**Kick-off: floor-mounted six-axis industrial robot arm, 50 kg class**

Our customers load presses and machine tools with parts that are too heavy for our small arms. They want one arm that serves a machine in front and a rack behind. We expect to build 400 a year, at a middle price: buyers compare quotes, but they also count stoppages.

**Work**
- Payload 50 kg, with its centre 200 mm ahead of the tool face and 100 mm off its axis, plus 15 kg of the customer's gear on the elbow.
- Reach 2,050 mm from the base axis to the wrist centre.
- At least 160°/s on the three main axes, 220°/s on the next two and 330°/s at the tool. The base turns at least 145° each way.
- It must also reach a rack 1.4 m behind the base axis and 1 m above the floor without turning the base.
- Pose repeatability of ±0.1 mm to ISO 9283.

**Room**
- Forearm and wrist, held straight, enter a round opening of 300 mm to a depth of 700 mm.
- Arms stand side by side: at most 700 mm wide above the base, with the wrist straight.
- Mass at most 640 kg, for mezzanine floors.
- None of the arm's own cables may hang outside, where parts would catch them.

**Interfaces**
- Floor plates with M20 threads on a 330 mm square.
- Tool face to ISO 9409-1-100-6-M8.
- Three-phase 200 V, 5 kVA. The control cabinet is a separate project.

**Environment and safety**
- IP54, in oil mist and dust.
- The arm holds its load when power fails. If control is lost at full speed, the three main axes must still be stopped, and the arm be back at work within a shift.

**Making it**
We machine, grind, cut gears, weld and work sheet in house. Suppliers offer mouldings, forgings, castings of all kinds, extrusions, printed parts, heat treatment and drive components.

The designer's answer:

**What the load asks of each joint**

The shoulder has the worst of it. With the arm stretched level, the load's centre is up to 2.28 m from the shoulder: 50 × 9.81 × 2.28 = 1,118 N·m. I estimate 128 kg for the lower arm, 75 kg for the elbow, 25 kg for the forearm and 20 kg for the wrist. With the customer's 15 kg these add about 2,040 N·m, so J2 must hold some 3,160 N·m.

At the wrist the load's lever is √(370² + 100²) = 383 mm, which gives 188 N·m, and the wrist's own weight adds about 10. A kilogram at the wrist costs the shoulder 18.6 N·m, so the outer links must be light.

**Reaching the rack behind**

J2 stands 150 mm ahead of the base axis and 500 mm up. The lower arm is 900 mm long. The forearm's axis lies 175 mm above J3, and the wrist centre is 985 mm along it. The reach is 150 + 900 + √(985² + 175²) = 2,050 mm.

A parallel linkage would keep the elbow's motor low, but the forearm couldn't flip over backward. The rack needs J2 at about 39° and J3 at 142°, so I use an open chain with J3 running from −80° to 180°. The elbow casting has a notch that the lower arm enters when folded.

**A one-sided arm, 612 mm wide**

The shoulder and elbow motors lie on their joints' axes, inside drums, with the lower arm on one side. From shoulder lid to elbow cover this takes 252 + 360 = 612 mm. A second cheek beyond the motors would have only 88 mm left and would block access to them. One-sided joints need stiff bearings, so I buy cycloidal reducers with their own main bearings.

**Wrist motors behind the elbow**

Two 3.7 kg servos in the wrist would add 7.4 × 9.81 × 1.9 = 138 N·m at J2, which has nothing to spare. All three wrist motors therefore sit behind the elbow. J4 turns the forearm through a hollow reducer. Through its 40 mm bore runs the J5 tube, and through the tube's 22 mm bore the 20 mm J6 shaft. Mitre gears turn both drives at the wrist. Screw heads included, the straight wrist passes through a 245 mm circle.

**Six drives**

The servos are two of 4.5 kW, one of 2.75 kW and three of 1 kW, limited to 4,000 rpm. At 85% efficiency, and within the reducers' ratings:

- J1, 123:1: 2,450 N·m rated, 6,100 peak; 180°/s at 3,690 rpm.
- J2, 129:1: 3,114 and 7,785; 180°/s at 3,870 rpm.
- J3, 121:1: 1,225 and 3,060; 180°/s at 3,630 rpm. It holds about 990 N·m.
- J4, 93:1: 251 and 751; 255°/s at 3,953 rpm.
- J5, 82:1: 222 and 612; 255°/s at 3,485 rpm. It holds about 198 N·m.
- J6, 61:1: 165 and 412; 370°/s at 3,762 rpm. It holds 49 N·m.

J2 can't quite hold its worst load continuously, though its peak leaves about 4,600 N·m for acceleration. A spring balancer would help, but it would add mass and an exposed mechanism. The miss stays open: J2 needs a stronger motor and a reducer rated above its present 3,130 N·m, or lighter links beyond it. Until then, the controller must let J2's brake carry the load while the arm waits there.

**Iron below, aluminium beyond**

Base, turret and lower arm are ductile iron. Elbow housing, forearm and wrist links are A356-T6. Most are hollow, with bosses and seats on several sides. At 400 a year, sand casting with cores suits them: welding would mean many fitted pieces, and steel dies can't form these closed hollows. The process asks for 1.5° of draft on most walls and 2 to 3 mm of stock on machined faces.

At the lower arm's waist, even the full J2 peak gives only about 36 MPa (7,785 N·m over 216 cm³). The critical place is the notch above the J2 hub, where the swing of J1 bends the arm sideways. There the front and rear walls swell to 46 mm. I estimate 115 MPa, to be confirmed with strain gauges and held against the fatigue strength of the iron, whose grade isn't named yet. The forearm's tube has an even 8 mm wall.

**Gears without ground teeth**

The gears are 16MnCr5, cut soft, case-hardened and polished, with only their seats and seal tracks ground. Grinding the teeth would cost more at each stage. Instead, backlash takes up the distortion from hardening. At J1 it is 0.4 mm at a 90 mm radius ahead of 41:1, about 0.37 arcmin, or 0.22 mm at full reach when a point is approached from the other side. The bevels have straight teeth, which will be louder and wear sooner than ground spirals. Shims set their depth of mesh.

**Twelve leads through moving joints**

Each motor has a power lead and an encoder lead. At J1 all twelve rise through a sleeve of 60 mm bore and twist over 0.5 m: 165° / 0.499 m = 331°/m, against the cable's 360°/m. At J2 and J3 the eight remaining leads lie in free coils, which wind and unwind inside the hubs. The power leads are split into thin wires so that they can bend tightly. The 5 mm encoder cable needs 7.5 × 5 = 37.5 mm of radius, and I estimate 39.5 mm at J3. That margin is thin, so the coil's tightest bend over J3's whole travel is to be worked out before release.

Felt rings close the gaps between hubs and cover plates. Rubber plies close the cable openings, and lip seals and O-rings keep the grease in.

**Stops that bend**

J1 to J3 have solid 42CrMo4 pins in deep iron sockets, which meet their lugs through polyurethane. At J1 the peak torque gives 6,100 / 0.2015 = 30.3 kN. Acting 41.5 mm above the seat of the 30 mm pin, that is 474 MPa, below the 750 MPa yield of quenched and tempered bar. A runaway bends the pin, which is then drawn by its thread and replaced. The J1 pin comes out through a hatch in the turret. The motors have spring brakes.

**Building and servicing**

The turret is built with its reducer and lowered onto the base. The J1 and J2 motors, lower arm, elbow, forearm and wrist follow. Pilots centre the links, and dowels in radial slots only set their angle. Finished leads are drawn in from the motors to the base, so each can be changed alone. Two M16 eye-bolt threads serve for lifting.

The drive cheek turns the fork by the friction of five M10 screws. Its faces must stay bare and degreased: on their own I estimate at least 680 N·m of grip, against J5's peak of 612. That margin is too thin, as a slip would leave the held part to two small dowels that are only there to locate. So a 0.1 mm friction shim with diamond grains lies between the faces. Its friction coefficient of about 0.5, against 0.15 at most for bare faces, should give at least three times the grip, some 2,000 N·m, to be tested. It is replaced whenever the cheek comes off.

**Check against the brief**

- Payload with its offset, and 15 kg on the elbow: the arm moves them throughout its reach, but a continuous hold at full stretch is missed, at 3,160 N·m against 3,114. J2 needs the changes named above, and motor temperature is to be tested on customers' cycles.
- Reach: met, 2,050 mm.
- Speeds: the gearing gives 180, 255 and 370°/s within the motors' 4,000 rpm. At full load they are to be tested: lifting at full stretch at 180°/s asks 9.9 / 0.85 = 11.7 kW of the 4.5 kW J2 motor. If J2 can't reach 160°/s there, it needs a stronger motor, and a deeper shoulder lid over it within the 88 mm of width left.
- Base rotation: met, ±165° against 145°.
- Rack behind: met, with J2 at 39° of 80° and J3 at 142° of 180°.
- Repeatability: to be tested. ISO 9283 approaches from one direction, so J1's backlash counts less there than in free use.
- Opening: met, 245 mm across in 300 mm, with 1,007 mm from tool face to elbow for the 700 mm of depth.
- Width: met, 612 mm of 700.
- Mass: the parts come to an estimated 570 kg without harness and grease. I declare 640 kg, to be weighed.
- No outside cables: met. The leads to the elbow and the J1 motor's own two leave the shoulder drum and cross open gaps, beside that motor and under the arm, where parts could catch them. Two guards of 3 mm aluminium sheet cover them there. Each comes off the turret with two M8 screws. The life of the coils is to be tested.
- Floor face: met, with four holes for M20 on a 330 mm square. Tool face: met. Threads, recess and dowel hole match, and the flange is 125 mm across, as the standard gives. The J6 reducer's case has room for only 114 mm, so the flange widens 0.5 mm ahead of it, to a collar 4.5 mm thick.
- Supply: 200 V met. Lifting at full stretch and speed takes about 3,160 × 3.14 = 9.9 kW at the joint and 11.7 kW at the motor, so 5 kVA can hold only as an average, to be tested. Such a peak draws at least 11,700 / (√3 × 200) = 34 A through the cabinet's 40 A breaker, before the amplifiers' losses and the other motors, where 5 kVA is 14 A. The buyer must be asked whether the mains may give that; if not, the cabinet needs an energy store.
- IP54: to be tested.
- Holding without power: missed until the brakes are sized, then to be tested. J2's must bear up to 3,160 / 129 = 24.5 N·m, J3's 990 / 121 = 8.2 and J5's, the most loaded at the wrist, 198 / 82 = 2.4. Their ratings must exceed that, to catch a moving arm too; by how much is to be worked out.
- Runaway and repair within a shift: to be tested. J3 uses nearly all its spare travel, so its lug and notch need inspection afterwards, and the notch must be deepened if the sum for a full-speed stop leaves no gap.
- Price: not costed; quotes at 400 a year are needed to judge it.
- Stoppages: not shown; the lives of gears, bearings and seals have yet to be calculated.

The model below names no rating for any brake. Those ratings, J2's continuous hold, the tightest bend of J3's coil, the buyer's answer on the supply, J2's speed test at full load and the friction shim's test hold up its release.

design.py (build123d, millimetres) builds the pieces and their assembly, and ends with product, the parts list, where each made piece names the folder of its shop programs. Part 1 of 5:

FILE: design.py
"""Six-axis industrial robot arm: 50 kg payload, 2050 mm reach, 640 kg."""
import math
from collections import defaultdict, namedtuple
from contextlib import contextmanager
from functools import cache

from build123d import *


# ---------------------------------------------------------------- axes
# The robot faces -y. Each link is built in a frame on its own joint, with x along the pitch axes.
J2_AT = (-150, 500)  # y and z of the shoulder
ARM_LENGTH = 900
FOREARM_AT = (0, 175)  # x and z of the forearm's axis, from J3
FOREARM_LENGTH = 985
FLANGE_Y = -170  # tool face, from the wrist centre
CENTRE = (0, 0)
J3_AT = (0, ARM_LENGTH)
POSE = {"J1": 0, "J2": 38, "J3": 0.5, "J4": 0, "J5": -92, "J6": 0}
RANGE = {"J1": (-165, 165), "J2": (-135, 80), "J3": (-80, 180), "J4": (-360, 360), "J5": (-125, 125), "J6": (-450, 450)}
SPEED = {"J1": 180, "J2": 180, "J3": 180, "J4": 255, "J5": 255, "J6": 370}

# ---------------------------------------------------------------- shop sizes
DRAFT = 1.5
STOCK, LIGHT_STOCK = 3, 2  # on machined faces of large and of small castings
PLAY = 0.04  # off the diameter of spigots and sliding shafts
MILLED_PLAY = 0.06  # more in a reducer's seat over 180 across, which is circle-milled; its case is centred before it is torqued
PRESS = 0.02  # on the diameter of bearing seats, m5 and N7
LIGHT_PRESS = 0.011  # on seats up to 24 across, k6 and M6
GLUE_PLAY = 0.03  # off the diameter of seats that retaining compound holds
FLOAT = 1  # between a floating bearing and its shoulder
LEAD_IN = 0.5
EDGE_BREAK = 0.3  # on the open edges of machined faces and holes; it is cut, and left undrawn
DRILL_POINT, SIDE_CUTTER = 140, 80
PITCH = {3: 0.5, 4: 0.7, 5: 0.8, 6: 1, 8: 1.25, 10: 1.5, 12: 1.75, 16: 2, 20: 2.5}
TAP_DRILL = {3: 2.5, 4: 3.3, 5: 4.2, 6: 5, 8: 6.8, 10: 8.5, 12: 10.2, 16: 14}
CLEARANCE = {3: 3.4, 4: 4.5, 5: 5.5, 6: 6.6, 8: 9, 10: 11, 12: 13.5, 16: 17.5, 20: 22}
HEAD = {3: (5.5, 2.5), 4: (7, 3), 5: (8.5, 4), 6: (10, 5), 8: (13, 6), 10: (16, 8), 12: (18, 10), 16: (24, 14), 20: (30, 17)}  # ISO 4762
COUNTERBORE = {4: 8, 5: 10, 6: 11, 8: 15, 10: 18, 12: 20, 16: 26, 20: 40}
WASHERS = {5: (5.3, 16, 3), 6: (6.4, 22, 3), 8: (8.4, 23, 4), 12: (13, 45, 5)}  # thick end washers
PLAIN_WASHERS = {8: (8.4, 16, 1.6), 10: (10.5, 20, 2)}  # ISO 7089
SHIMS, SHIM = {15: 18, 20: 28, 30: 42, 35: 45, 48: 55}, 0.5  # across, by bore; the thickness is picked at assembly
CLIP_PLAY = 0.1  # a groove is so much wider than its circlip
SHAFT_CLIPS = {15: (14.3, 1, 2.2), 34: (32.3, 1.5, 3.8), 35: (33, 1.5, 3.9)}  # DIN 471: groove, thickness, width
BORE_CLIPS = {42: (44.5, 1.75, 4.1), 55: (58, 2, 5)}  # DIN 472
BEARINGS = {"6802": (15, 24, 5), "7004": (20, 42, 12), "6907": (35, 55, 10), "7907": (35, 55, 10), "6812": (60, 78, 10), "6822": (110, 140, 16)}
SEALED = ("6802", "6907")  # 2RS, greased for life; the others are open, and let the gears' grease through
WIDE_CLEARANCE = ("6812",)  # C3, as its thin outer ring is pressed in
SEALS = {35: (55, 8), 40: (62, 7), 50: (72, 8), 60: (80, 8), 70: (90, 10)}  # DIN 3760, by shaft: bore, width
PILOT_RING = (70, 2)  # O-ring of the wrist motors and the cable sleeve
GASKET_T, GASKET_GAP = 1, 0.8  # free, and squeezed
Key = namedtuple("Key", "width height length sunk")  # DIN 6885 A, by shaft
KEYS = {16: Key(5, 5, 16, 3), 19: Key(6, 6, 20, 3.5), 24: Key(8, 7, 32, 4), 35: Key(10, 8, 50, 5)}
DOWEL, SMALL_DOWEL, SET_SCREW, BLANKING_SCREW = (8, 20), (6, 12), (5, 8), (6, 6)
DOWEL_FLOAT = 1  # beside a pilot, a dowel enters a radial slot with so much room each way: the pilot centres, the dowel only clocks


def ring(diameter, count, at=CENTRE, start=None):
    """Points on a bolt circle; they straddle the first axis unless a start angle is given."""
    first = 180 / count if start is None else start
    return [polar(diameter / 2, first + 360 * k / count, at) for k in range(count)]


def polar(radius, angle, at=CENTRE):
    return at[0] + radius * math.cos(math.radians(angle)), at[1] + radius * math.sin(math.radians(angle))


def box(u0, u1, v0, v1, radius=0):
    """Corners (u, v, radius) of a rectangle."""
    return [(u0, v0, radius), (u1, v0, radius), (u1, v1, radius), (u0, v1, radius)]


def oblong(at, wide, long, radius=0):
    return box(at[0] - wide / 2, at[0] + wide / 2, at[1] - long / 2, at[1] + long / 2, radius)


def square(at, side, radius):
    return oblong(at, side, side, radius)


def grid(us, vs):
    return [(u, v) for u in us for v in vs]


# ---------------------------------------------------------------- bought drives
# AC servos, 200 V, with a 24 V spring brake and an absolute encoder: 2 x 4.5 + 2.75 + 3 x 1 = 14.75 kW.
# stator, brake, encoder: where each ends behind the flange; collar: where a gear seats on the shaft; plug: the power socket's thread.
Motor = namedtuple("Motor", "name rated peak kg frame flange pilot circle screw shaft reach collar end_screw stator brake encoder cap plug")
LARGE_MOTOR = Motor("4.5 kW", 28.4, 71, 24, 180, 18, 114.3, 200, 12, 35, 78, 8, 12, 140, 185, 228, 100, 40)
MIDDLE_MOTOR = Motor("2.75 kW", 13.1, 39, 14, 130, 12, 110, 145, 8, 24, 55, 6, 8, 125, 165, 200, 80, 40)
SMALL_MOTOR = Motor("1 kW", 3.18, 9.5, 3.7, 80, 7, 70, 90, 6, 19, 37, 5, 8, 98, 135, 170, 60, 17)
MOTORS = {"J1": LARGE_MOTOR, "J2": LARGE_MOTOR, "J3": MIDDLE_MOTOR, "J4": SMALL_MOTOR, "J5": SMALL_MOTOR, "J6": SMALL_MOTOR}
TOP_SPEED = 4000
MOTOR_PILOT, ENCODER_PLUG, PLUG_THREAD, PLUG_WALL = 3, 12, 4, 1.5
PLUGS = {40: "3 poles and earth 630 V 75 A, 4 poles 30 A", 17: "3 poles and earth 630 V 20 A, 4 poles 3.6 A", ENCODER_PLUG: "6 poles 30 V 2 A"}
END_THREAD = {5: 12.5, 6: 16, 8: 19, 12: 28}  # depth of the tapped centre in a shaft's end, DIN 332 D
AIR_GAP = 0.3  # between the fixed and the moving parts of a unit

# Two-stage cycloidal reducers with their own main bearings. z = 0 is the seat of the case, the output looks toward +z.
Reducer = namedtuple("Reducer", "ratio rated peak kg across flange holes screw spigot sunk body height output pilot threads out_screw shaft bore cord")
J6_HOLES = [polar(66, corner + side) for corner in (45, 135, 225, 315) for side in (-16, 0, 16)]
REDUCERS = {
    "J1": Reducer(41, 2450, 6100, 58, 368, 25, ring(344, 16), 12, 316, 8, 296, 95, 260, 140, ring(190, 10), 16, 104, 74, 3),
    "J2": Reducer(129, 3130, 7840, 44, 325, 20, ring(300, 16), 12, 272, 28, 278, 82, 245, 150, ring(190, 18), 12, 50, 0, 3),
    "J3": Reducer(121, 1225, 3060, 14, 221, 18, ring(203, 16), 8, 182, 16, 176, 64, 150, 84, ring(116, 12), 10, 40, 0, 2),
    "J4": Reducer(31, 390, 980, 10, 206, 12, ring(188, 16), 6, 170, 8, 174, 57, 174, 110, ring(156, 16), 8, 72, 40, 2),
    "J5": Reducer(41, 245, 612, 4, 144, 10, ring(130, 12), 5, 112, 8, 118, 42, 100, 56, ring(80, 16, start=0)[1:], 6, 18, 0, 2),
    "J6": Reducer(61, 167, 412, 3.6, 146, 10, J6_HOLES, 6, 92, 8, 120, 46, 104, 56, ring(78, 6), 6, 18, 0, 2),
}
R1, R2, R3, R4, R5, R6 = REDUCERS.values()
OUTPUT_PILOT, INPUT_SHORT = 4, 20  # the pilot's height; the input ends so far behind the output face
RING_LAND = 4  # an O-ring's bore is so much wider than the pilot that it surrounds
J6_FLATS, J6_SHROUD = 128, 9  # the J6 reducer's flange is cut square, and its case shrouds the tool flange
INPUT_SCREWS = {"J1": (6, ring(89, 6), 15), "J4": (5, ring(60, 6), 12)}  # hollow inputs: screw, holes, end behind the seat
STUB_SEAT, STUB_LENGTH = 10, 14.5  # splined inputs of J5 and J6
INPUT_NOSE = 15  # the input gears of J2 and J3 reach so far past the motor's shaft
EFFICIENCY = 0.85

# ---------------------------------------------------------------- gears
# Each partner is thinner by its backlash, which takes up the quench's growth and run-out and the play of the pilots: a spur pair can close by
# 0.55 at J1, 0.41 at J4 and J5 and 0.33 in the cheek. Ahead of the reducers that leaves 0.4 arcmin of play at J1 and J4, 1.8 at J5 and 2.6 at J6.
Gear = namedtuple("Gear", "module teeth start end shift backlash", defaults=(0, 0.15))  # start, end: the teeth along the piece's z
J1_GEAR, J1_PINION = Gear(2.5, 72, 15, 37, 0, 0.2), Gear(2.5, 24, 54, 79, 0, 0.2)
J4_GEAR, J4_PINION = Gear(1.5, 108, 0, 14), Gear(1.5, 36, 51, 67)
J5_GEAR, J5_PINION = Gear(1.5, 88, 0, 14), Gear(1.5, 44, 33, 49)
CHEEK_GEAR = Gear(1.5, 48, 10, 24, 0, 0.12)
TUBE_SPLINE, SHAFT_SPLINE = Gear(1, 32, 0, 0, 0, 0.04), Gear(1, 12, 0, 0, 0.3, 0.03)  # the couplings slide; under a gear, retaining compound fills the play
SPLINE_TIP, SPLINE_BORE = 14.6, 10.6  # of the shaft spline and its hubs
Mitre = namedtuple("Mitre", "module teeth front backlash")  # front: the flat face, from the cones' apex
J5_MITRE, J6_MITRE = Mitre(2, 24, 19.5, 0.08), Mitre(2, 16, 12.5, 0.08)


def centres(gear, pinion):
    return gear.module * (gear.teeth + pinion.teeth) / 2


J1_MOTOR_AT = polar(centres(J1_GEAR, J1_PINION), 100)
J5_MOTOR_ANGLE = 37 * 360 / J5_GEAR.teeth
J4_MOTOR_AT, J4_MOTOR_TURN = polar(centres(J4_GEAR, J4_PINION), 90, FOREARM_AT), 135  # turn: where its sockets point
J5_MOTOR_AT, J5_MOTOR_TURN = polar(centres(J5_GEAR, J5_PINION), J5_MOTOR_ANGLE, FOREARM_AT), J5_MOTOR_ANGLE - 90
LAYSHAFT_AT = (-centres(CHEEK_GEAR, CHEEK_GEAR), 0)
FIRST_STAGE = {"J1": J1_GEAR.teeth / J1_PINION.teeth, "J4": J4_GEAR.teeth / J4_PINION.teeth, "J5": J5_GEAR.teeth / J5_PINION.teeth}

# Turned pieces: where they start on z, then (diameter, to z) for each step outside and inside.
Steps = namedtuple("Steps", "start outside inside", defaults=((),))
J1_GEAR_STEPS = Steps(0, [(124, 15), (185, 37), (118, 41), (110 + PRESS, 58)], [(104, 3), (74, 17), (101, 58)])
J1_PINION_STEPS = Steps(8, [(70, 32), (50, 54), (65, 79)], [(LARGE_MOTOR.shaft, 79)])
J4_GEAR_STEPS = Steps(0, [(165, 14), (84, 17)], [(46, 14), (72, 17)])
J4_PINION_STEPS = Steps(5, [(36, 51), (57, 67)], [(19, 38), (26, 67)])
J5_GEAR_STEPS = Steps(0, [(135, 14), (44, 26)], [(30, 26)])
J5_PINION_STEPS = Steps(5, [(36, 33), (69, 49)], [(19, 38), (26, 49)])
CHEEK_GEAR_STEPS = Steps(0, [(26, 10), (75, 24)], [(16, 22), (24, 24)])
SLEEVE_STEPS = Steps(-8, [(96, 0), (70 - PLAY, 30), (68, 192), (70 - PLAY, 207)], [(60, 207)])
SLEEVE_SCREWS = ring(84, 4)
# The two long shafts count forward from J3; the wrist's shafts count outward from the apex of their bevels.
TUBE_STEPS = Steps(100, [(34, 102.4), (32.3, 104), (34, 118), (29, 130), (35 - PLAY, 224.4), (33, 226), (35 + PRESS, 236), (38, 776), (35 + PRESS, 786), (33, 787.6), (35 - PLAY, 824), (29, 836), (34, 856)], [(22, 796), (24 - LIGHT_PRESS, 801), (24.3, 856)])
TUBE_SPLINES, J5_GEAR_AT = [(100, 118), (836, 856)], 104
TUBE_HARD = (205, 807)  # the skin is induction-hardened from one lip seal to the other, and plunge-ground under both
SHAFT_STEPS = Steps(71, [(19 + PRESS, 98), (20, 795), (15 - LIGHT_PRESS, 809), (10, 819), (SPLINE_TIP, 831)])
SHAFT_SPLINE_AT, SHAFT_KEY_AT = (819, 831), 84
SHAFT_BEARING = TUBE_STEPS.inside[0][1]
J5_BEVEL_PINION_STEPS = Steps(J5_MITRE.front, [(41, 43.5), (35 + PRESS, 54), (34, 80), (35 + PRESS, 90.4), (33, 92), (35 - PLAY, 95), (29, 107), (34, 127)], [(24, 29), (21, 122), (24 - LIGHT_PRESS, 127)])
J5_BEVEL_SPLINE = (107, 127)
J6_BEVEL_PINION_STEPS = Steps(J6_MITRE.front, [(17.5, 23.5), (15 + LIGHT_PRESS, 29), (14.5, 120), (15 - LIGHT_PRESS, 127.4), (14.3, 128.5), (15 - LIGHT_PRESS, 130), (10, 140), (SPLINE_TIP, 152)])
J6_BEVEL_SPLINE = (140, 152)
J5_BEVEL_GEAR_STEPS = Steps(J5_MITRE.front, [(28, 34.5)], [(SPLINE_BORE, 34.5)])
J6_BEVEL_GEAR_STEPS = Steps(J6_MITRE.front, [(24, 27.5)], [(SPLINE_BORE, 27.5)])
CROSS_SHAFT_STEPS = Steps(J6_MITRE.front, [(26, 41.5), (20 + LIGHT_PRESS, 65), (16 - PLAY, 87)])
CROSS_KEY_AT = 76
TUBE_COUPLING_STEPS = Steps(95.5, [(44, 160.5)], [(30, 160.5)])
SHAFT_COUPLING_STEPS = Steps(130.5, [(20, 175.5)], [(SPLINE_BORE, 175.5)])
BEARING_SPACER_STEPS = Steps(0, [(55 - PLAY, 26)], [(49, 26)])
MOTOR_COUPLING_STEPS, SET_SCREW_AT = Steps(5, [(36, 64)], [(19, 64)]), [(0, 21)]
SPACER_STEPS = Steps(-MOTOR_PILOT, [(70 - PLAY, 0), (104, 37)], [(56, 33), (70, 35.5), (76, 37)])
# End stops: a solid pin in a deep socket of ductile iron meets its lug through polyurethane. It bears the drive's peak (30 kN at J1, 39 at J2, 23 at J3)
# unharmed; a runaway at full speed, load and reach (2.5 kJ, 0.5 at J3) bends it by up to 45 degrees, and it is then drawn by its thread and replaced
Stop = namedtuple("Stop", "d sunk proud thread buffer", defaults=(None,))  # buffer: bore, across, height
BASE_STOP, STOP, ELBOW_STOP = Stop(30, 60, 54, 12), Stop(30, 50, 42, 12, (29, 56, 30)), Stop(20, 28, 24, 8, (19.4, 28, 20))
BUFFER_AT = 2  # from the pin's tip
STOP_PAD = (26, 23, 12)  # J1 has no room for a buffer round its pin, and has a pad on either side of its lug
# Tool face after ISO 9409-1-100-6-M8: 125 across, six M8 on 100, a 63 H7 recess, an 8 H7 dowel hole. It widens ahead of the J6 reducer's shroud.
FLANGE_STEPS = Steps(0, [(114, J6_SHROUD + 0.5), (125, 14)], [(R6.pilot, 5), (30, 8), (63, 14)])
TOOL_SCREWS, TOOL_DOWEL, FLANGE_WEB = ring(100, 6, start=0), [polar(50, 90)], 7.5

# ---------------------------------------------------------------- base
BASE_TOP, DECK_UNDER, DECK_TOP = 155, 72, 100
BASE_PROFILE = [(0, -STOCK), (169, -STOCK), (165, BASE_TOP, 3), (154, BASE_TOP, 3), (152, DECK_TOP + STOCK, 4), (0, DECK_TOP + STOCK)]
BASE_ROOM = [(0, -STOCK), (151, -STOCK), (149, DECK_UNDER - STOCK, 14), (31, DECK_UNDER - STOCK), (31, DECK_TOP + STOCK), (0, DECK_TOP + STOCK)]
ANCHORS, FOOT_TOP = grid((-165, 165), (-165, 165)), 30
ANCHOR_BOLT = (20, FOOT_TOP)  # M20 x 60 into the floor plate, yellow zinc; drawn only down to the floor
FOOT = [(140, -62, 0), (266, -42, 26), (266, 42, 26), (140, 62, 0)]  # along the diagonal
GUSSET = [(145, 37, 0), (252, 27, 4), (252, 39, 4), (145, 53, 0)]
GUSSET_FILL = [(195, 40), (222, 40), (215, 62)]  # closes the wedge between a rear gusset and the connector box
GUSSET_TIP, GUSSET_SLOPE = (234, 0, FOOT_TOP + 3), 24
REAR_WEB, REAR_WEB_TOP = box(-140, 140, 150, 198), 26  # joins the rear feet to the connector box
PLUG_FACE = 315
PLUG_BOX, PLUG_BOX_TOP = box(-112, 112, 100, PLUG_FACE + STOCK + 2.5, 6), 120
PLUG_ROOM, CABLE_TUNNEL = box(-94, 94, 14, 106, 10), box(-66, 66, 9, 59, 12)
PLUG_PLATE, PLUG_PLATE_T = box(-109, 109, 1, 119, 5), 6
PLUG_PLATE_SCREWS = grid((-102, 102), (12, 60, 108)) + grid((-30, 30), (8, 112))
SOCKETS = grid((-60, 0, 60), (60,))  # motors of J1 and J2; the other motors; encoders, brakes and thermal protectors
SOCKET_CUTOUT, SOCKET_SCREWS = (35, 86), grid((-16, 16), (-51.5, 51.5))  # heavy-duty connector, size 16 B
HATCH_AT, HATCH_Z = (0, 273), PLUG_BOX_TOP + 1  # the batteries hang under a lid on the connector box
BOARD_SIZE, BOARD_T, BOARD_HOLES, STANDOFF = (42, 84), 1.6, grid((-16, 16), (-37, 37)), 8
BATTERY_LID, BATTERY_LID_T, BATTERY_LID_SCREWS, BATTERY_HATCH = oblong(CENTRE, 68, 120, 5), 4, grid((-26, 26), (-53, 53)), (52, 94)
BOARD_HOLE, BOARD_PLUG, STANDOFF_D = 3.2, (2, -35.5), 4.2
CELLS, CELL_PEGS, CELL_PEG_D = grid((-9.5, 9.5), (-22,)), [(-6, 2.75), (6, 49.25)], 2.6  # two AA holders: the plus pin, and the fixing holes from it
SOCKET_FLANGE, SOCKET_DEPTH, INSERT_LENGTH = 4, 20, 72
BATTERY_LEAD = [(35.5, 271, 105), (35.5, 271, 88), (60, 240, 88), (60, 200, 88), (84, 200, 98), (60, 290, 98), (60, 301.8, 98)]  # its loop lets the lid come off
# Glued plies of rubber close the tunnel, the sleeve's foot and the window of the J2 drum, and grip each lead
BLOCK_Y, BLOCK_T, BLOCK_PLIES, BLOCK_OVERSIZE, BLOCK_GRIP = 161, 3, 4, 1.4, 0.9
EARTH_AT, EARTH_FACE = (285, 86), 112
J1_STOP_AT, J1_STOP_SEAT = (0, 201.5), 135  # the pads meet the pin 30 or more above its seat, so it bends under 112 kN at most
J1_STOP_POST, J1_STOP_FOOT = box(-46, 46, 130, 235, 24), 68  # the post goes on down into the connector box

# ---------------------------------------------------------------- turret
J1_SEAT = DECK_TOP + R1.height
DISC_R, DISC_UNDER, DISC_TOP = 241, 165, 225
DISC_FLAT = 226
DISC_HOLES = [polar(202, angle) for angle in (20, 45, 135, 160, 200, 215)]  # M8, for the cable guards and a valve block's bracket; blind, as the stop pin passes below
DISC_CORNER = box(40, DISC_FLAT + 20, -40, 198)
GEAR_CASE_R, GEAR_CASE_TOP, J1_MOTOR_SEAT, J1_BEARING_Z, SLEEVE_SEAL_Z, J1_SEAL_Z = 110, 283, 300, 249, 278, 276
TURRET_UNDERSIDE = [(0, DISC_UNDER), (220, DISC_UNDER), (219, J1_SEAT - STOCK, 3), (154, J1_SEAT - STOCK), (154, 202), (146, 202), (144, 205), (99, 206, 6), (97, 248, 4), (66, 248), (66, 262), (33, 262), (33, GEAR_CASE_TOP + STOCK), (42, GEAR_CASE_TOP + STOCK), (42, 305), (0, 305)]
J1_LUG_HALF = 20.5
J1_STOP_LUG = box(-J1_LUG_HALF, J1_LUG_HALF, -225, -187, 2)
# With J1 at -90 a window in the disc stands over the base's stop pin, which lifts out through it even when it is bent
STOP_WINDOW_AT, STOP_WINDOW, STOP_WINDOW_R = (-J1_STOP_AT[1], 0), grid((0,), (-19, 19)), 19
STOP_HATCH, STOP_HATCH_T, STOP_HATCH_SCREWS = oblong(CENTRE, 46, 112, 12), 4, grid((0,), (-47, 47))
J2_SEAT, J2_MOTOR_SEAT, J2_LID_SEAT = 50, -14, -140
DRUM_PROFILE = [(0, J2_LID_SEAT - STOCK), (175, J2_LID_SEAT - STOCK), (174, -100, 200), (170, -30, 200), (169, J2_SEAT + STOCK), (0, J2_SEAT + STOCK)]
DRUM_ROOM = [(0, J2_LID_SEAT - STOCK), (155, J2_LID_SEAT - STOCK), (148, J2_MOTOR_SEAT - STOCK, 14), (30, J2_MOTOR_SEAT - STOCK), (30, 23), (132, 23, 4), (132, J2_SEAT + STOCK), (167.5, J2_SEAT + STOCK), (167.5, 90), (0, 90)]
PAD_FACE, PAD_SCREW = -319, [(42, 451)]  # the flat on the front of the drum
# What stands between disc and drum: outline in y and z, from x, to x.
COLUMN = [
    ([(-186, 215, 0), (-204, 305, 60), (-250, 390, 0), (-72, 390, 0), (-72, 215, 0)], -134, 48),
    ([(-164, 212, 0), (-260, 247, 12), (-263, 366, 90), (-292, 420, 0), (-90, 420, 0), (-90, 212, 0)], -138, -96),
    (box(-258, -190, 312, 376, 5), -15, 86),  # forward stop of J2
    ([(-258, 405, 0), (-320, 333, 6), (-245, 296, 20), (-190, 296, 0), (-190, 405, 0)], -46, -17),
    (box(-224, -170, 250, 320, 5), -40, 6),
    ([(-212, 215, 0), (-194, 274, 6), (-150, 274, 0), (-150, 215, 0)], 10, 82),
    (box(PAD_FACE, -250, 440, 546, 5), -8, 52),
]
BUTTRESS, BUTTRESS_Y = [(30, 215, 0), (89, 215, 0), (86, 250, 10), (58, 332, 0), (30, 332, 0)], (-168, -84)
COLUMN_POCKET = box(-174, -92, 256, 318, 16)
J2_CABLE_WINDOW, WINDOW_Z, WINDOW_BOSS = box(-123, -70, -54, -18, 12), 363, 38
WINDOW_TRUNK, WINDOW_LEADS = (-89, -37), {"power": (-112, -28), "encoder": (-106, -49)}  # the trunk and the leads of J1 leave the drum here
CAP_D, CAP_Z = 76, 280  # a rubber cap turns with the turret over the sleeve's mouth, and holds the foot of the riser's hose
J2_LID_SCREWS = [polar(164.5, angle, J2_AT) for angle in range(-45, 226, 45)]
J2_LID_PROFILE = [(0, -LIGHT_STOCK), (174, -LIGHT_STOCK), (173.7, 7.6, 2), (155, 7.6, 3), (124, 62, 40), (86, 112, 20), (0, 112)]
J2_LID_ROOM = [(0, -LIGHT_STOCK), (151, -LIGHT_STOCK), (150, 5, 4), (119.5, 59.5, 35), (83.5, 107, 15), (0, 107)]
J2_LID_POD, J2_LID_POD_HEIGHT = box(-76, 76, -176, -60, 12), 84
J2_LID_MOUTH = 168  # the pod's hollow stays within the drum's rim
REAR_STOP_Y, REAR_STOP_T, REAR_STOP_SCREWS = 25, 35, grid((24,), range(548, 633, 28))
# The blow comes straight down on the block's nose, and its leg passes it into the turret; the screws only hold the block upright
STOP_NOSE, STOP_FOOT = (80, 503), (71, 100)  # x and z of the nose's edge; the foot's ends on x
REAR_STOP = [
    (-6, 490, 3), (27, 490, 11), (27, 460, 3), (56, 445, 11), (56, 355, 3), (STOP_FOOT[0], 325, 11), (STOP_FOOT[0], J1_MOTOR_SEAT, 1), (STOP_FOOT[1], J1_MOTOR_SEAT, 1),
    (STOP_FOOT[1], 315, 3), (STOP_NOSE[0], 355, 11), (*STOP_NOSE, 3), (47, STOP_NOSE[1], 11), (47, 652, 3), (-6, 652, 3),
]
REAR_STOP_PAD, REAR_STOP_PAD_HEIGHT = box(-5.5, 52, -80, 31, 3), 150
REAR_STOP_RELIEF, RELIEF_DEPTH = box(-20, 40, 440, 492, 11), 9  # clears the brake of the J1 motor
STOP_FOOT_PAD = box(40, 106, 28, 66, 6)
BRACKET_SCREWS, BRACKET_PLATE_SCREWS = grid((-24, 180), (196,)), grid((30, 90, 150), (262,))
BRACKET_HOLES = grid((30, 54, 78), (190, 212))
BRACKET_FOOT, BRACKET_FOOT_T = [(-40, 150, 4), (194, 166, 4), (194, 276, 4), (-40, 276, 4)], 8
BRACKET_RAIL = 248  # the rail that carries the cover plate starts here
# Two sheet guards stand on the disc: one over the leads beside the J1 motor, one over the trunk under the arm. Their bends are drawn sharp
GUARD_T, LEAD_GUARD_X, LEAD_GUARD_Y, LEAD_GUARD_TOP = 3, -172, 150, 525
LEAD_GUARD = [  # y and z; it keeps clear of the stop hatch and the shoulder lid
    (-80, DISC_TOP), (-59, DISC_TOP), (-59, 240), (59, 240), (59, DISC_TOP), (80, DISC_TOP), (80, 240), (LEAD_GUARD_Y, 240),
    (LEAD_GUARD_Y, LEAD_GUARD_TOP), (32, LEAD_GUARD_TOP), (32, 440), (-66, 318), (-80, 318),
]
LEAD_GUARD_REAR, LEAD_GUARD_ROOF = box(LEAD_GUARD_X - GUARD_T, -118, 240, LEAD_GUARD_TOP), box(LEAD_GUARD_X - GUARD_T, -78, 32, LEAD_GUARD_Y)
LEAD_GUARD_FEET, LEAD_GUARD_HOLES = [box(-200, LEAD_GUARD_X, y, y + 21) for y in (-80, 59)], DISC_HOLES[3:5]
TRUNK_GUARD = [(50, 282), (50, 362), (-27, 362), (-27, 322), (-24, 322), (-24, 359), (47, 359), (47, 282)]  # y and z
TRUNK_GUARD_FOOT = [(47, DISC_TOP), (156, DISC_TOP), (156, DISC_TOP + GUARD_T), (50, DISC_TOP + GUARD_T), (50, 300), (47, 300)]
TRUNK_GUARD_HOLES = DISC_HOLES[:2]

# ---------------------------------------------------------------- harness clamps
# A slit rubber sleeve goes round the trunk of leads, and a cable tie squeezes it against the upright of an angle.
TRUNK_D, TRUNK_BEND, TRUNK_Z = 26, 56, 340
TRUNK_HOLE, TRUNK_WAY = TRUNK_D + 3, 40  # in rubber, where sealant fills the gap; in hoses and duct, where the leads lie loose
CLAMP_T, CLAMP_RISE, CLAMP_WIDTH, CLAMP_FOOT, CLAMP_CORNER = 2, 36, 40, 26, 4
CLAMP_SCREWS, CLAMP_BAR, CLAMP_SLOT = grid((16,), (-12, 12)), 12, (9, 9)  # the ties go round the bar over the slots
CLAMP_SPACER, HARNESS_SLEEVE = (5.3, 10, 10), (TRUNK_D - 1, 44, CLAMP_WIDTH / 2)  # bore, across, long
TRUNK_SIDE = CLAMP_T + HARNESS_SLEEVE[1] / 2  # from the inside of the angle to the trunk's centre line
# Its seat on x, the trunk's place, the angle toward which its foot points, the way that its seat looks, and how far the trunk lies behind its bend.
Clamp = namedtuple("Clamp", "seat at foot way side", defaults=("+X", TRUNK_SIDE))
CABLE_TIE_BUNDLE = 46  # diameter of the bundle that it is drawn round
CABLE_TIE_W = 7.6  # strap width
CABLE_TIE_T = 1.6  # strap thickness
CABLE_TIE_HEAD_L = 11.8  # head length, along the strap
CABLE_TIE_HEAD_W = 12  # width over all, across the head or its screw eye
CABLE_TIE_HEAD_H = 7.6  # head height, outward from the bundle
CABLE_TIE_HOLE = 0  # screw hole in the eye, 0 without one
CABLE_TIE_EYE_T = 0  # thickness of the eye, 0 without one
TIES, TIE_SIDE = (-10, 10), math.sqrt(CABLE_TIE_BUNDLE**2 - CLAMP_BAR**2) / 2  # along the bar, and from it to a tie's centre
GROMMETS = {"Wall grommet": (TRUNK_HOLE + 8, TRUNK_HOLE, TRUNK_HOLE + 14), "Shoulder edging": (210, 207, 215), "Elbow edging": (156, 153, 161)}  # hole, bore, across
GROMMET_LIP = 2
# All leads rise as one bundle, the riser, from a plug in the sleeve's foot to a clamp high in the J2 drum, and twist with J1 between the two.
# From the sleeve's cap on, a hose guides them; it enters the drum through a boss, in sealant. In this clamp they lie over the foot
RISER_D, RISER_PLUG_Z = 36, DECK_UNDER + SLEEVE_STEPS.start
RISER_CLAMP = Clamp(J2_MOTOR_SEAT - CLAMP_SPACER[2], polar(121, 30, J2_AT), 210, "-X", CLAMP_T - TRUNK_SIDE)
RISER_SLEEVE, RISER_TIE_HEAD = (RISER_D - 1, *HARNESS_SLEEVE[1:]), 160  # the heads of its ties point between the J2 plug and the drum's wall
RISER_FOOT, RISER_KNEE, RISER_LEAD = (-7, -6), 296, 38  # the hose stands upright as far as its knee, and meets the clamp straight
RISER_BOSS, RISER_BOSS_Z, SPACER_FACE = 66, (360, 500), 12

# ---------------------------------------------------------------- cable covers
COVER_WALL, COVER_EDGE, PLATE_T, LID_FLANGE = 5, 7, 6, 6
J2_PLATE_X, J3_PLATE_X = 254, 232
J2_COVER = [(-268, 449, 14), (-24, 231, 14), (218, 250, 14), (218, 377, 14), (128, 384, 10), (122, 418, 14), (45, 499, 14), (38, 571, 14), (-16, 576, 10), (-17, 610, 14), (-46, 622, 20), (-215, 627, 85), (-270, 555, 85)]
J2_COVER_OUT = 350
J2_FACETS = [((272, -270, 500), (350, -35, 500), (350, -35, 600)), ((350, 138, 300), (310, 216, 300), (310, 216, 400))]  # three points on each
J2_COVER_SCREWS = [(-112, 325), (209, 258), (209, 368), (100, 428)]  # from behind
J2_COVER_POST, J2_POST_SEAT = [(24, 557)], 344
J2_COVER_PAD = [(83, 333), (58, 304), (108, 308), (83, 275)]
J2_PLATE_HOLES = [([J2_AT], GROMMETS["Shoulder edging"][0]), ([(0, TRUNK_Z)], GROMMETS["Wall grommet"][0])]
J3_COVER = [(-96, -54, 14), (-52, -98, 60), (27, -122, 20), (104, -52, 20), (104, 10, 40), (16, 236, 20), (8, 296, 14), (-50, 350, 14), (-114, 350, 14)]
J3_COVER_OUT = 366
J3_FACETS = [((350, -93, -57), (360, 70, -29), (310, -100, 293)), ((350, -93, -57), (336, 27, -118), (360, 70, -29)), ((310, -100, 293), (314, -38, 272), (262, -108, 346)), ((360, 70, -29), (237, 60, 236), (318, -30, 225)), ((336, 27, -118), (256, 104, -52), (360, 70, -29))]
J3_COVER_POSTS, J3_POST_SEAT = [(-68, 180), (-30, 181), (-22, 154), (-60, 153)], 322.5
J3_COVER_SCREWS = [(-91, 72), (61, 96)]  # from behind
J3_POST_BOSS = box(-80, -10, 142, 192, 10)
POST_LENGTH, POST_FLATS, POST_STUD, POST_THREAD = 80, 10, 6, 14  # M6 hexagon spacers between plate and cover
POST_FACE = 14  # a post's seat in the cover is faced in one set-up with the rim
J3_WINDOW = (-75, 264)
J3_PLATE_HOLES = [([CENTRE], GROMMETS["Elbow edging"][0]), ([J3_WINDOW], 56)]
J3_PLATE_SCREWS = [(-92, 198), (-14, 206), (-92, 228), (-18, 292)]
J2_CLAMP, J3_CLAMP = Clamp(J2_PLATE_X + PLATE_T + CLAMP_SPACER[2], (0, 418), 180), Clamp(J3_PLATE_X + PLATE_T, (19, 133), 200)
J2_FELT, J3_FELT, FELT_T = (216, 233), (162, 182), 4.8  # oiled rings on the plates seal against the ends of the arm's hubs: bore, across

# ---------------------------------------------------------------- lower arm
ARM_INNER, ARM_TOP_INNER = 90, 80
# Sections of the shank: z, inner and outer x, front and rear y.
ARM_ROWS = [
    (60, 91, 208, -128, 117), (120, 89, 210, -127, 114), (168, 89, 214, -125, 111), (186, 89, 248, -124, 110), (228, 90, 250, -122, 107),
    (264, 160, 250, -120, 104), (340, 120, 247, -117, 99), (428, 73, 227, -114, 92), (520, 74, 202, -110, 82), (620, 78, 180, -104, 75),
    (730, 79, 177, -97, 73), (820, 79, 199, -96, 77), (890, 79, 202, -98, 84),
]
ARM_STEP = [(-4, 150, 0), (-4, 182, 0), (140, 290, 0), (140, 150, 0)]  # the outer face steps down to the hub along this line
ARM_EDGE, ARM_DRAFT = 9, 2.3
ARM_ROOM_ROWS = [  # the front and rear walls swell behind the notch, where they carry the arm's side load
    (60, 163, 200, -80, 80), (110, 162, 201, -92, 88), (158, 158, 202, -108, 96), (178, 104, 203, -112, 98), (214, 102, 204, -90, 75),
    (258, 173, 206, -74, 58), (300, 155, 238, -86, 69), (340, 133, 236, -106, 88), (432, 85, 215, -103, 81), (520, 85, 191, -99, 71),
    (620, 89, 169, -93, 64), (730, 90, 166, -86, 62), (768, 92, 171, -83, 62), (800, 126, 180, -76, 62), (850, 128, 184, -62, 60), (900, 128, 184, -60, 60),
]
ARM_ROOM_ENDS = {"-Z": 75, "+Z": 875}  # the shank's hollow ends where it has entered the hubs, and leaves their floors whole
J2_OUTPUT, J2_HUB_FLOOR, J2_HUB_END = J2_SEAT + R2.height, 150, 250
J2_HUB = [(0, 86), (155, 86, 3), (155, 196, 50), (124, 232, 12), (120.5, J2_HUB_END + STOCK, 3), (0, J2_HUB_END + STOCK)]
J3_SEAT = 40
J3_OUTPUT, J3_HUB_FLOOR, J3_HUB_END = J3_SEAT + R3.height, 122, 228
J3_HUB = [(0, 71), (104, 71, 3), (104, 206, 5), (94, 210, 3), (93, J3_HUB_END + STOCK, 2), (0, J3_HUB_END + STOCK)]
# Hollows of the hubs: centre, radius, floor and mouth on x
HUB_ROOMS = [(CENTRE, 143, J2_OUTPUT - STOCK, 86), (CENTRE, 108, J2_HUB_FLOOR + STOCK, J2_HUB_END + STOCK), (J3_AT, 92, J3_OUTPUT - STOCK, 71), (J3_AT, 80, J3_HUB_FLOOR + STOCK, J3_HUB_END + STOCK)]
ARM_PADS = [(250, 5, 254), (211, 16, 542), (184, 2, 735)]  # accessory pads: face on x, middle on y and z
ARM_PAD_SPAN = 58
ARM_STOPS = [(STOP, ARM_INNER, 10, polar(200, 90.5)), (ELBOW_STOP, ARM_TOP_INNER, 2, polar(134, 248.5, J3_AT))]  # the arm's face on x, the seat's depth in it, and place
STOP_RIB = 16  # ties the boss of each pin to the front and rear walls
# A hose lines the harness's way through the shank, from a clamp in one hub to a clamp in the other
HOSE, HOSE_CLAMPS = (TRUNK_WAY, HARNESS_SLEEVE[1]), [Clamp(J2_HUB_FLOOR, (65, 45), 200), Clamp(J3_HUB_FLOOR, (47, 870), 168)]  # bore, across
HOSE_LEADS, HOSE_CORNERS = (46, -24), [(175, 28, 140), (184, 4, 195), (199, -12, 262), (143, 4, 650), (143, 33, 803)]  # it leaves each clamp straight
HOSE_CHANNEL, TIE_ROOM, HOSE_ROOM = 48, 56, box(-50, 20, 202, 310, 20)
J2_PORT, J2_PORT_Y, HUB_THREAD, HUB_THREAD_Y = (180, -63), -148, [(196, 926)], -101.5
J2_PORT_PASS, J2_PORT_SPAN = (-120, -54), (120, 196)  # the boss is milled flat under the screw: the cutter's way on z, and its reach on x
# The robot is lifted with J2 at 0, J3 at -80 and J5 at 90. It then hangs upright under two M16 eye bolts of 700 kg, one on the arm's upper hub and one on
# the elbow's drum, and both legs of the sling rise clear. The eye bolts come out before it runs
ARM_EYE, ARM_EYE_Z, ELBOW_EYE, ELBOW_EYE_Y = (150, 0), ARM_LENGTH + 122, (-60, 0), 142
EYE_BOSS, EYE_COLLAR, EYE_THREAD = 42, 36, 30  # for DIN 580

# ---------------------------------------------------------------- elbow
J3_MOTOR_SEAT, J3_LID_SEAT, J3_DRUM_R, J3_DRUM_ROOM_R = -2, -200, 112, 100
J3_RIDGE = [(-42, -90, 0), (-27, -130, 8), (0, -131, 8), (33, -130, 8), (48, -90, 0)]  # room for the motor's plugs
J3_RIDGE_END = [(-210, -44, 0), (11, -44, 24), (12.5, 0, 8), (11, 50, 24), (-210, 50, 0)]
J3_RIDGE_ROOM = [(-36, -85, 0), (-23, -120, 6), (26, -120, 6), (38, -85, 0)]
J3_LID_SCREWS = ring(212, 6, start=0)
J3_LID_DOME = [(0, 0), (98, 0), (96, 12, 6), (84, 22, 12), (0, 22)]
J3_LID_ROOM = [(0, -LIGHT_STOCK), (93, -LIGHT_STOCK), (91, 10, 4), (82, 17, 8), (0, 17)]
J4_SEAT, WRIST_MOTOR_SEAT, BAY_RIM = -148, -70, -3
GEAR_BOX = [(-108, 130, 10), (60, 112, 10), (125, 165, 20), (209, 165, 12), (209, 308, 20), (150, 358, 14), (-45, 358, 14), (-108, 265, 30)]  # x and z
GEAR_BOX_FACET = ((-26, J4_SEAT, 300), (-10, J4_SEAT, 356), (-100, -100, 290))
ELBOW_WEB, ELBOW_WEB_DEPTH = box(-107, 42, 30, 190, 16), 116
BRIDGE, BRIDGE_DEPTH = box(140, J3_PLATE_X + STOCK + 1.8, 167, 344, 12), 126
# The lower arm enters this notch behind the gear box when the elbow flips over backward
ARM_NOTCH = [(70, 60, 22), (191, 60, 22), (191, 205, 24), (183, 228, 20), (183, 270, 40), (194, 318, 6), (270, 318, 22), (270, 390, 22), (70, 390, 22)]
NOTCH_FLOORS = [(-82, 2.5), (-48, 9)]  # y and tilt; the floor falls away toward the top, so the arm stays clear while the stop gives
J3_FRONT_STOP, J3_FRONT_STOP_Y = box(16, 76, 47, 135, 8), -140
J3_REAR_STOP, J3_REAR_STOP_Y = box(57, 76, 103, 135, 8), 34.5
J3_REAR_STOP_FLAT = box(45, 97, 94, 146, 11)  # the lug's end is milled, as the buffer meets it just beyond the range
BARREL_R = 104
BARREL_RIB, BARREL_RIB_SIDE = box(-16, 22, 24, 90), [(-112, 39), (-150, 92), (-112, 92)]
CHIN_SCREW, CHIN_Z, FACE_THREAD, GEAR_BOX_FACE = [(150, -115)], 164.5, [(73, 260)], -146
CHIN_PASS, CHIN_SPAN = (210, 138), (-90, -130)  # the boss is milled flat under the screw: the cutter's way on x, and its reach on y
EDGE_THREADS = grid((197,), (224, 266))  # for a dress pack's clip
ELBOW_BOSSES = [(oblong((150, 169), 26, 14, 4), -92, -128), (oblong((213, 194), 34, 16, 5), -120, -138), (oblong((146, 334), 20, 24, 5), -140, J4_SEAT - STOCK)]  # from y, to y
GEAR_WALL = -98
GEAR_ROOM = [(0, GEAR_WALL), (72, GEAR_WALL, 4), (72, -118), (86, -118, 2), (86, -139, 2), (82, -141), (82, J4_SEAT - STOCK), (0, J4_SEAT - STOCK)]
PINION_ROOMS = [(J4_MOTOR_AT, 32, -140), (J5_MOTOR_AT, 38, -123)]  # centre, radius, end on y
BAY = [(-96, 140, 14), (-55, 120, 14), (25, 120, 14), (57, 152, 14), (57, 345, 14), (-44, 345, 14), (-144, 260, 14), (-144, 182, 14)]
BAY_END = [(-70, 146, 14), (-42, 127, 14), (22, 127, 14), (53, 158, 14), (53, 339, 14), (-44, 339, 14), (-122, 256, 14), (-122, 192, 14)]
J3_CABLE_WAY = box(-92, -58, -70, -12, 10)
DUCT = [(J3_CLAMP.seat + CLAMP_RISE, -47, 266), (174, -120, 260), (115, -120, 275), (34, -125, 335), (42, -55, 329)]  # for the harness
REAR_COVER_DEPTH, REAR_FLANGE_T = 153, 5
REAR_FLANGE = [(-104, 130, 10), (-58, 115, 10), (32, 115, 10), (70, 153, 20), (70, 357, 14), (-50, 357, 14), (-157, 268, 20), (-157, 176, 20)]
REAR_COVER_SCREWS = [(63, 185), (63, 305), (-72, 330), (-150, 240), (-124, 156)]

# ---------------------------------------------------------------- forearm: z forward from J3
FOREARM_ROOT, ROOT_FLANGE, WRIST_FLANGE, WRIST_JOINT = -J4_SEAT + R4.height, 250, 770, 797
FOREARM_PROFILE = [(0, FOREARM_ROOT - STOCK), (87, FOREARM_ROOT - STOCK), (87, ROOT_FLANGE + 2), (67, ROOT_FLANGE + 3, 2), (62, 300, 300), (56, 385, 400), (58, 700, 120), (48, 752, 14), (53, WRIST_FLANGE + 2), (53, WRIST_JOINT + 7), (0, WRIST_JOINT + 7)]
FOREARM_ROOM = [(0, FOREARM_ROOT - STOCK), (24, FOREARM_ROOT - STOCK), (24, 242, 4), (58, 246, 10), (54, 300, 200), (48, 385, 300), (50, 698, 100), (40, 748, 10), (38, 768, 8), (24, 771, 3), (24, WRIST_JOINT + 7), (0, WRIST_JOINT + 7)]
FOREARM_PADS, FOREARM_PAD_X, FOREARM_PAD_HOLES = [(0, 408), (0, 601)], 59, grid((-13, 13), (-19, 19))
TUBE_BEARINGS, WRIST_RING = (226, 776), (76, 2)
WRIST_SQUARE, WRIST_SCREWS, WRIST_DOWEL, WRIST_SPIGOT = square(CENTRE, 114, 22), grid((-42, 42), (-42, 42)), [(0, 47)], 72

# ---------------------------------------------------------------- wrist
NECK_END = FOREARM_LENGTH - WRIST_JOINT
NECK_FLANGE = 166
NECK_FILLET = 4  # blends the neck into the hub, between the cheeks
# A spacer parts the J5 pinion's bearings, and two more lead back to the circlip, whose groove lies where the neck is thick
NECK_BEARINGS, NECK_SPACERS, NECK_CLIP, NECK_BORE_END = (44, 80), (54, 90, 116), 142.5, 160
NECK_SHOULDER, BEVEL_ROOM, BEVEL_ROOM_Y = 52, (57, 12), 17  # a chamber, across and long, is cut round the J5 pinion's tips
J5_SEAT, CHEEK_INNER, TRUNNION_END, CHEEK_FACE, CHEEK_R = -45, 42, 72, 99, 57
WRIST_HUB = [(0, J5_SEAT - LIGHT_STOCK), (74, J5_SEAT - LIGHT_STOCK), (73, -26, 20), (58, 0, 5), (40, 2, 4), (39, 39, 1), (30.5, 39.5), (30.5, TRUNNION_END + LIGHT_STOCK), (0, TRUNNION_END + LIGHT_STOCK)]
WRIST_NECK = [(0, 10), (33.5, 10), (33.5, 52, 40), (35, 68, 40), (35, 126, 50), (48, NECK_FLANGE - 6), (48, NECK_FLANGE + 4), (0, NECK_FLANGE + 4)]

WRIST_HUB_ROOM = [(0, J5_SEAT - LIGHT_STOCK), (53, J5_SEAT - LIGHT_STOCK), (53, -38), (48, -36), (42, -14, 6), (31, -8, 4), (30, 29, 5), (16, 30), (16, TRUNNION_END + LIGHT_STOCK), (0, TRUNNION_END + LIGHT_STOCK)]
WRIST_NECK_ROOM = [(0, 0), (27, 0), (27, 36), (24.5, 39), (24.5, NECK_BORE_END - 6), (29, NECK_BORE_END - 1), (29, NECK_END + LIGHT_STOCK), (0, NECK_END + LIGHT_STOCK)]
J6_SEAT, BRIDGE_END = FLANGE_Y + FLANGE_STEPS.outside[-1][1] + R6.height, -65
J6_GEAR_FLOOR = -83  # of the bevel gear's pocket; only its screw needs more depth
FORK_BRIDGE = [(J6_SEAT - 5, -68, 5), (-93, -68, 6), (-56, -16, 6), (-56, 16, 6), (-93, 68, 6), (J6_SEAT - 5, 68, 5)]  # y and z
FORK_SWEEP = [(0, -70), (83, -70), (82, -44), (77, -24), (62, 3), (61, CHEEK_INNER), (0, CHEEK_INNER)]  # kept free for the wrist's hub
CHEEK_BEARING = CHEEK_INNER + SEALS[60][1]
RACE, RACE_AT = (55, 60, 25), 40  # a hardened ring on the trunnion carries the J5 seal's lip and the cheek's bearing
CHEEK_FLOOR, CHEEK_POCKET_R, CHEEK_COVER_T = 73, 41.5, 4
CHEEK_GASKET, CHEEK_WINDOW = [box(LAYSHAFT_AT[0] - r, r, -r, r, r - 0.5) for r in (CHEEK_R - 1.5, CHEEK_POCKET_R)]
CHEEK_SCREWS = [*(polar(48, a) for a in range(-90, 91, 45)), *(polar(48, a, LAYSHAFT_AT) for a in range(90, 271, 45)), *grid((LAYSHAFT_AT[0] / 2,), (-48, 48))]
J5_OUTPUT, FAR_CHEEK_FACE = J5_SEAT - R5.height, -100
FAR_CHEEK = [(0, J5_OUTPUT + LIGHT_STOCK), (64, J5_OUTPUT + LIGHT_STOCK, 4), (73.5, -64, 6), (74.5, -47), (80.5, -47), (79, -88, 16), (68, FAR_CHEEK_FACE - LIGHT_STOCK), (0, FAR_CHEEK_FACE - LIGHT_STOCK)]
FAR_LUG = [(J6_SEAT, -45, 10), (-30, -73, 0), (-30, 73, 0), (J6_SEAT, 45, 10)]
# The lug turns the fork by friction, through a shim with diamond grains between bare, degreased faces; its dowels only locate it
LUG_SHIM_T = 0.1
LUG_SEAT = BRIDGE_END - LUG_SHIM_T
LUG_SHIM = [(-109, -45, 9), (-82, -45), (-77, -40), (-84, -14), (-84, 14), (-77, 40), (-82, 45), (-109, 45, 9)]  # y and z
LUG_FACE, LUG_SCREW, LUG_SCREWS, LUG_DOWELS = -92, 10, grid((-93,), (-20, 0, 20)) + grid((-85,), (-38, 38)), grid((-101,), (-40, 40))
CHEEK_CAP_R, CHEEK_CAP_T, CHEEK_CAP_SCREWS = 64, 3, ring(112, 8)
HOSE_THREAD, HOSE_THREAD_Z = [(-84, -18)], 75  # for the clip of a tool's hose

# ---------------------------------------------------------------- grease ports
# J1's grease goes down through the gears and the reducer into a sump under its pilot, and from a well in the sump's floor out through the base's side.
J1_INLET, J1_OUTLET, J1_OUTLET_X = [(78, -48)], [(0, 84)], -171
J1_SUMP, J1_WELL, J1_WELL_AT = (136, 91), (16, 79), (-57, 0)  # across, floor
GREASE_WAYS = {axis: ring(REDUCERS[axis].pilot - 14, 6, start=0) for axis in ("J1", "J2", "J3")}  # through the reducer's carrier, within its pilot
J2_PORTS = ring(218, 2, J2_AT)
HUB_PORT = [(-24, 14)]
J3_PORT = [(75, 0)]
J4_INLET, J4_INLET_X, J4_OUTLET, J4_OUTLET_Z = [(-110, 160)], -102, [(0, -112)], 354
J5_INLET, J5_INLET_Z, J5_OUTLET, J5_OUTLET_Z = [(0, 152)], -41.5, [(-29, 0)], 68  # from the neck through the pinion's bearings to the hub
J6_INLET, J6_INLET_Z, J6_OUTLET, J6_OUTLET_Z = [(84, -18)], -54, [(0, -100)], -64  # from the cheek gears through the layshaft's bearings to the reducer

# ---------------------------------------------------------------- zeroing
# Each axis has a reamed hole on either link: way, level, place. At its zero the two are parallel, and the pins of one gauge slide into both.
# The partner of the fork's hole is the dowel hole of the tool flange.
ZERO_PIN, ZERO_DEPTH = 6, 8
ZERO_HOLES = {
    "Base": [("-X", -165.5, (0, 135))],
    "Turret": [("-X", -240.5, (0, 205)), ("-Y", PAD_FACE, (22, J2_AT[1]))],
    "Lower arm": [("-Y", -155, (144, 0)), ("+Y", 104, (114, ARM_LENGTH))],
    "Elbow housing": [("+Y", J3_DRUM_R, (12, 0)), ("-X", -BARREL_R, (-139, FOREARM_AT[1]))],
    "Forearm": [("-X", -87, (0, 228))],
    "Wrist housing": [("-Z", -73.5, (-34, 0))],
    "Drive cheek": [("-Z", -79.5, (-84, 0))],
    "Wrist fork": [("-Y", -128.5, (76, 0))],
}


# ================================================================ features
# A way is the side that a face looks to. Points on it are (y, z), (x, z) or (x, y).
WAYS = {"+X": (1, 0, 0), "-X": (-1, 0, 0), "+Y": (0, 1, 0), "-Y": (0, -1, 0), "+Z": (0, 0, 1), "-Z": (0, 0, -1)}
UP = (Align.CENTER, Align.CENTER, Align.MIN)
FEATURES = []  # the machined features of what has been built, for the machines' programs
CUTS = []


def sign(way):
    return 1 if way[0] == "+" else -1


def point(way, level, at):
    return Vector({"X": (level, at[0], at[1]), "Y": (at[0], level, at[1]), "Z": (at[0], at[1], level)}[way[1]])


def facing(way, level=0, at=CENTRE):
    return Plane(point(way, level, at), x_dir=(0, 1, 0) if way[1] == "X" else (1, 0, 0), z_dir=WAYS[way])


def spots(way, level, points):
    return [facing(way, level, at).location for at in points]


def note(kind, **sizes):
    FEATURES.append({"kind": kind, **sizes})


def outline(corners, inset=0):
    """A sketch through corners (u, v, radius), moved inward by inset."""
    points = [Vector(c[0], c[1]) for c in corners]
    radii = [c[2] if len(c) > 2 else 0 for c in corners]
    if inset:
        before, after = points[-1:] + points[:-1], points[1:] + points[:1]
        hand = math.copysign(1, sum(p.cross(q).Z for p, q in zip(points, after)))
        sides = [[Vector(0, 0, hand).cross(side).normalized() for side in (p - o, q - p)] for o, p, q in zip(before, points, after)]
        radii = [r and max(r - math.copysign(inset, hand * a.cross(b).Z), 1) for r, (a, b) in zip(radii, sides)]
        points = [p + (a + b) * (inset / (1 + a.dot(b))) for p, (a, b) in zip(points, sides)]
    with BuildSketch() as sketch:
        Polygon(*points, align=None)
        for corner, radius in zip(points, radii):
            if radius:
                fillet(sketch.vertices().sort_by_distance(corner)[0], radius)
    return sketch.sketch


def disc(radius, *centres):
    """A circle, or the slot round two centres."""
    a, b = Vector(centres[0]), Vector(centres[-1])
    with BuildSketch() as sketch:
        with Locations((a + b) / 2):
            if a == b:
                Circle(radius)
            else:
                SlotCenterToCenter((b - a).length, 2 * radius, math.degrees(math.atan2(b.Y - a.Y, b.X - a.X)))
    return sketch.sketch


def prism(way, level, shape, height, draft=0, edge=0):
    """A sketch or a list of corners, extruded from level toward way, with draft and a rounded far edge."""
    sketch = shape if isinstance(shape, Sketch) else outline(shape)
    with BuildPart() as block:
        with BuildSketch():
            add(sketch.mirror(Plane.XZ) if way in ("-X", "+Y", "-Z") else sketch)
        extrude(amount=height, taper=draft)
        if edge:
            fillet(block.faces().sort_by(Axis.Z)[-1].edges(), edge)
    return block.part.moved(facing(way, level).location)


def round_body(way, profile, at=CENTRE):
    """A profile (radius, level, corner radius) revolved about an axis along way."""
    with BuildPart() as body:
        with BuildSketch(Plane.XZ):
            add(outline(profile))
        revolve(axis=Axis.Z)
    return body.part.moved(facing(way, 0, at).location)


def sink(way, level, points, profile):
    """Takes a revolved profile out at each point."""
    tool = round_body("+Z", profile)
    tools = [tool.moved(spot) for spot in spots(way, level, points)]
    if CUTS:
        CUTS[-1] += tools
    else:
        add(tools, mode=Mode.SUBTRACT)


@contextmanager
def machining():
    """A casting's holes and seats are taken out together, at the end."""
    CUTS.append([])
    yield
    add(CUTS.pop(), mode=Mode.SUBTRACT)


def drill_tip(d, depth):
    return [(d / 2, -depth), (0, -depth - d / 2 / math.tan(math.radians(DRILL_POINT / 2)))]


def skim(way, level):
    """Faces the whole side."""
    note("skim", way=way, level=level)
    split(bisect_by=facing(way, level), keep=Keep.BOTTOM)


def flat(way, level, corners, height, kind="flat"):
    """A milled flat or pocket whose floor lies at level; a pad stands free."""
    note(kind, way=way, level=level, corners=corners, height=height)
    add(prism(way, level, corners, height), mode=Mode.SUBTRACT)


def seat(way, level, at, d, height, fit=False, lead=True):
    """A round recess whose floor lies at level; a fit is H7 and has a lead-in."""
    lead = LEAD_IN if fit and lead else 0
    note("seat", way=way, level=level, at=at, d=d, height=height, fit=fit, lead=lead)
    mouth = [(d / 2, height - lead), (d / 2 + lead, height)] if lead else [(d / 2, height)]
    sink(way, level, [at], [(0, 0), (d / 2, 0), *mouth, (0, height)])


def spigot(way, level, at, d, across, height):
    """A round boss with a lead-in, left standing on a face that is cut across wide."""
    note("spigot", way=way, level=level, at=at, d=d, across=across, height=height, lead=LEAD_IN)
    sink(way, level, [at], [(d / 2, 0), (across / 2, 0), (across / 2, height), (d / 2 - LEAD_IN, height), (d / 2, height - LEAD_IN)])


def back_face(way, level, d, across, depth):
    """The far side of a flange, cut in as far as d."""
    note("back face", way=way, level=level, at=CENTRE, d=d, across=across, depth=depth)
    sink(way, level, [CENTRE], box(d / 2, across / 2, -depth, 0))


def side_face(way, level, start, end, height):
    """What a side and face cutter takes on its way from start to end."""
    note("side face", way=way, level=level, points=[start, end], d=SIDE_CUTTER, height=height)
    add(prism(way, level, disc(SIDE_CUTTER / 2, start, end), height), mode=Mode.SUBTRACT)


def edge_break(way, level, at=CENTRE, aside=1.5):
    """Breaks the outline of the face that lies at level; the chamfer mill's tip runs aside of it."""
    note("edge break", way=way, level=level, at=at, aside=aside)


def mouth_break(way, level, points, d, height=0):
    """Breaks the mouths of holes at level, or of spot faces that reach up to height above it."""
    note("mouth break", way=way, level=level, points=points, d=d, height=height)


def back_chamfer(way, level, d):
    """Breaks the rim of a round flange on its far side."""
    note("back chamfer", way=way, level=level, at=CENTRE, d=d)


def clip_groove(way, level, at, bore):
    groove, thickness, _ = BORE_CLIPS[bore]
    note("groove", way=way, level=level, at=at, d=groove, bore=bore, height=thickness + CLIP_PLAY)
    sink(way, level, [at], box(0, groove / 2, 0, thickness + CLIP_PLAY))


def undercut(way, level, d, bore, height):
    """A chamber that is cut through a narrower bore."""
    note("undercut", way=way, level=level, at=CENTRE, d=d, bore=bore, height=height)
    sink(way, level, [CENTRE], box(0, d / 2, 0, height))


def ring_groove(way, level, bore, cord):
    """A face groove that squeezes an O-ring by a quarter."""
    width, depth = cord + 1, 0.75 * cord
    note("ring groove", way=way, level=level, at=CENTRE, d=bore + cord, width=width, depth=depth)
    sink(way, level, [CENTRE], box((bore + cord - width) / 2, (bore + cord + width) / 2, -depth, 0))


def pilot_gland(way, level, at):
    """A step round a pilot's bore that squeezes an O-ring by a quarter."""
    bore, cord = PILOT_RING
    seat(way, level - sign(way) * 0.75 * cord, at, bore + 3 * cord, 0.75 * cord)


def spot_faces(way, level, points, d, height):
    note("spot face", way=way, level=level, points=points, d=d, height=height)
    sink(way, level, points, box(0, d / 2, 0, height))
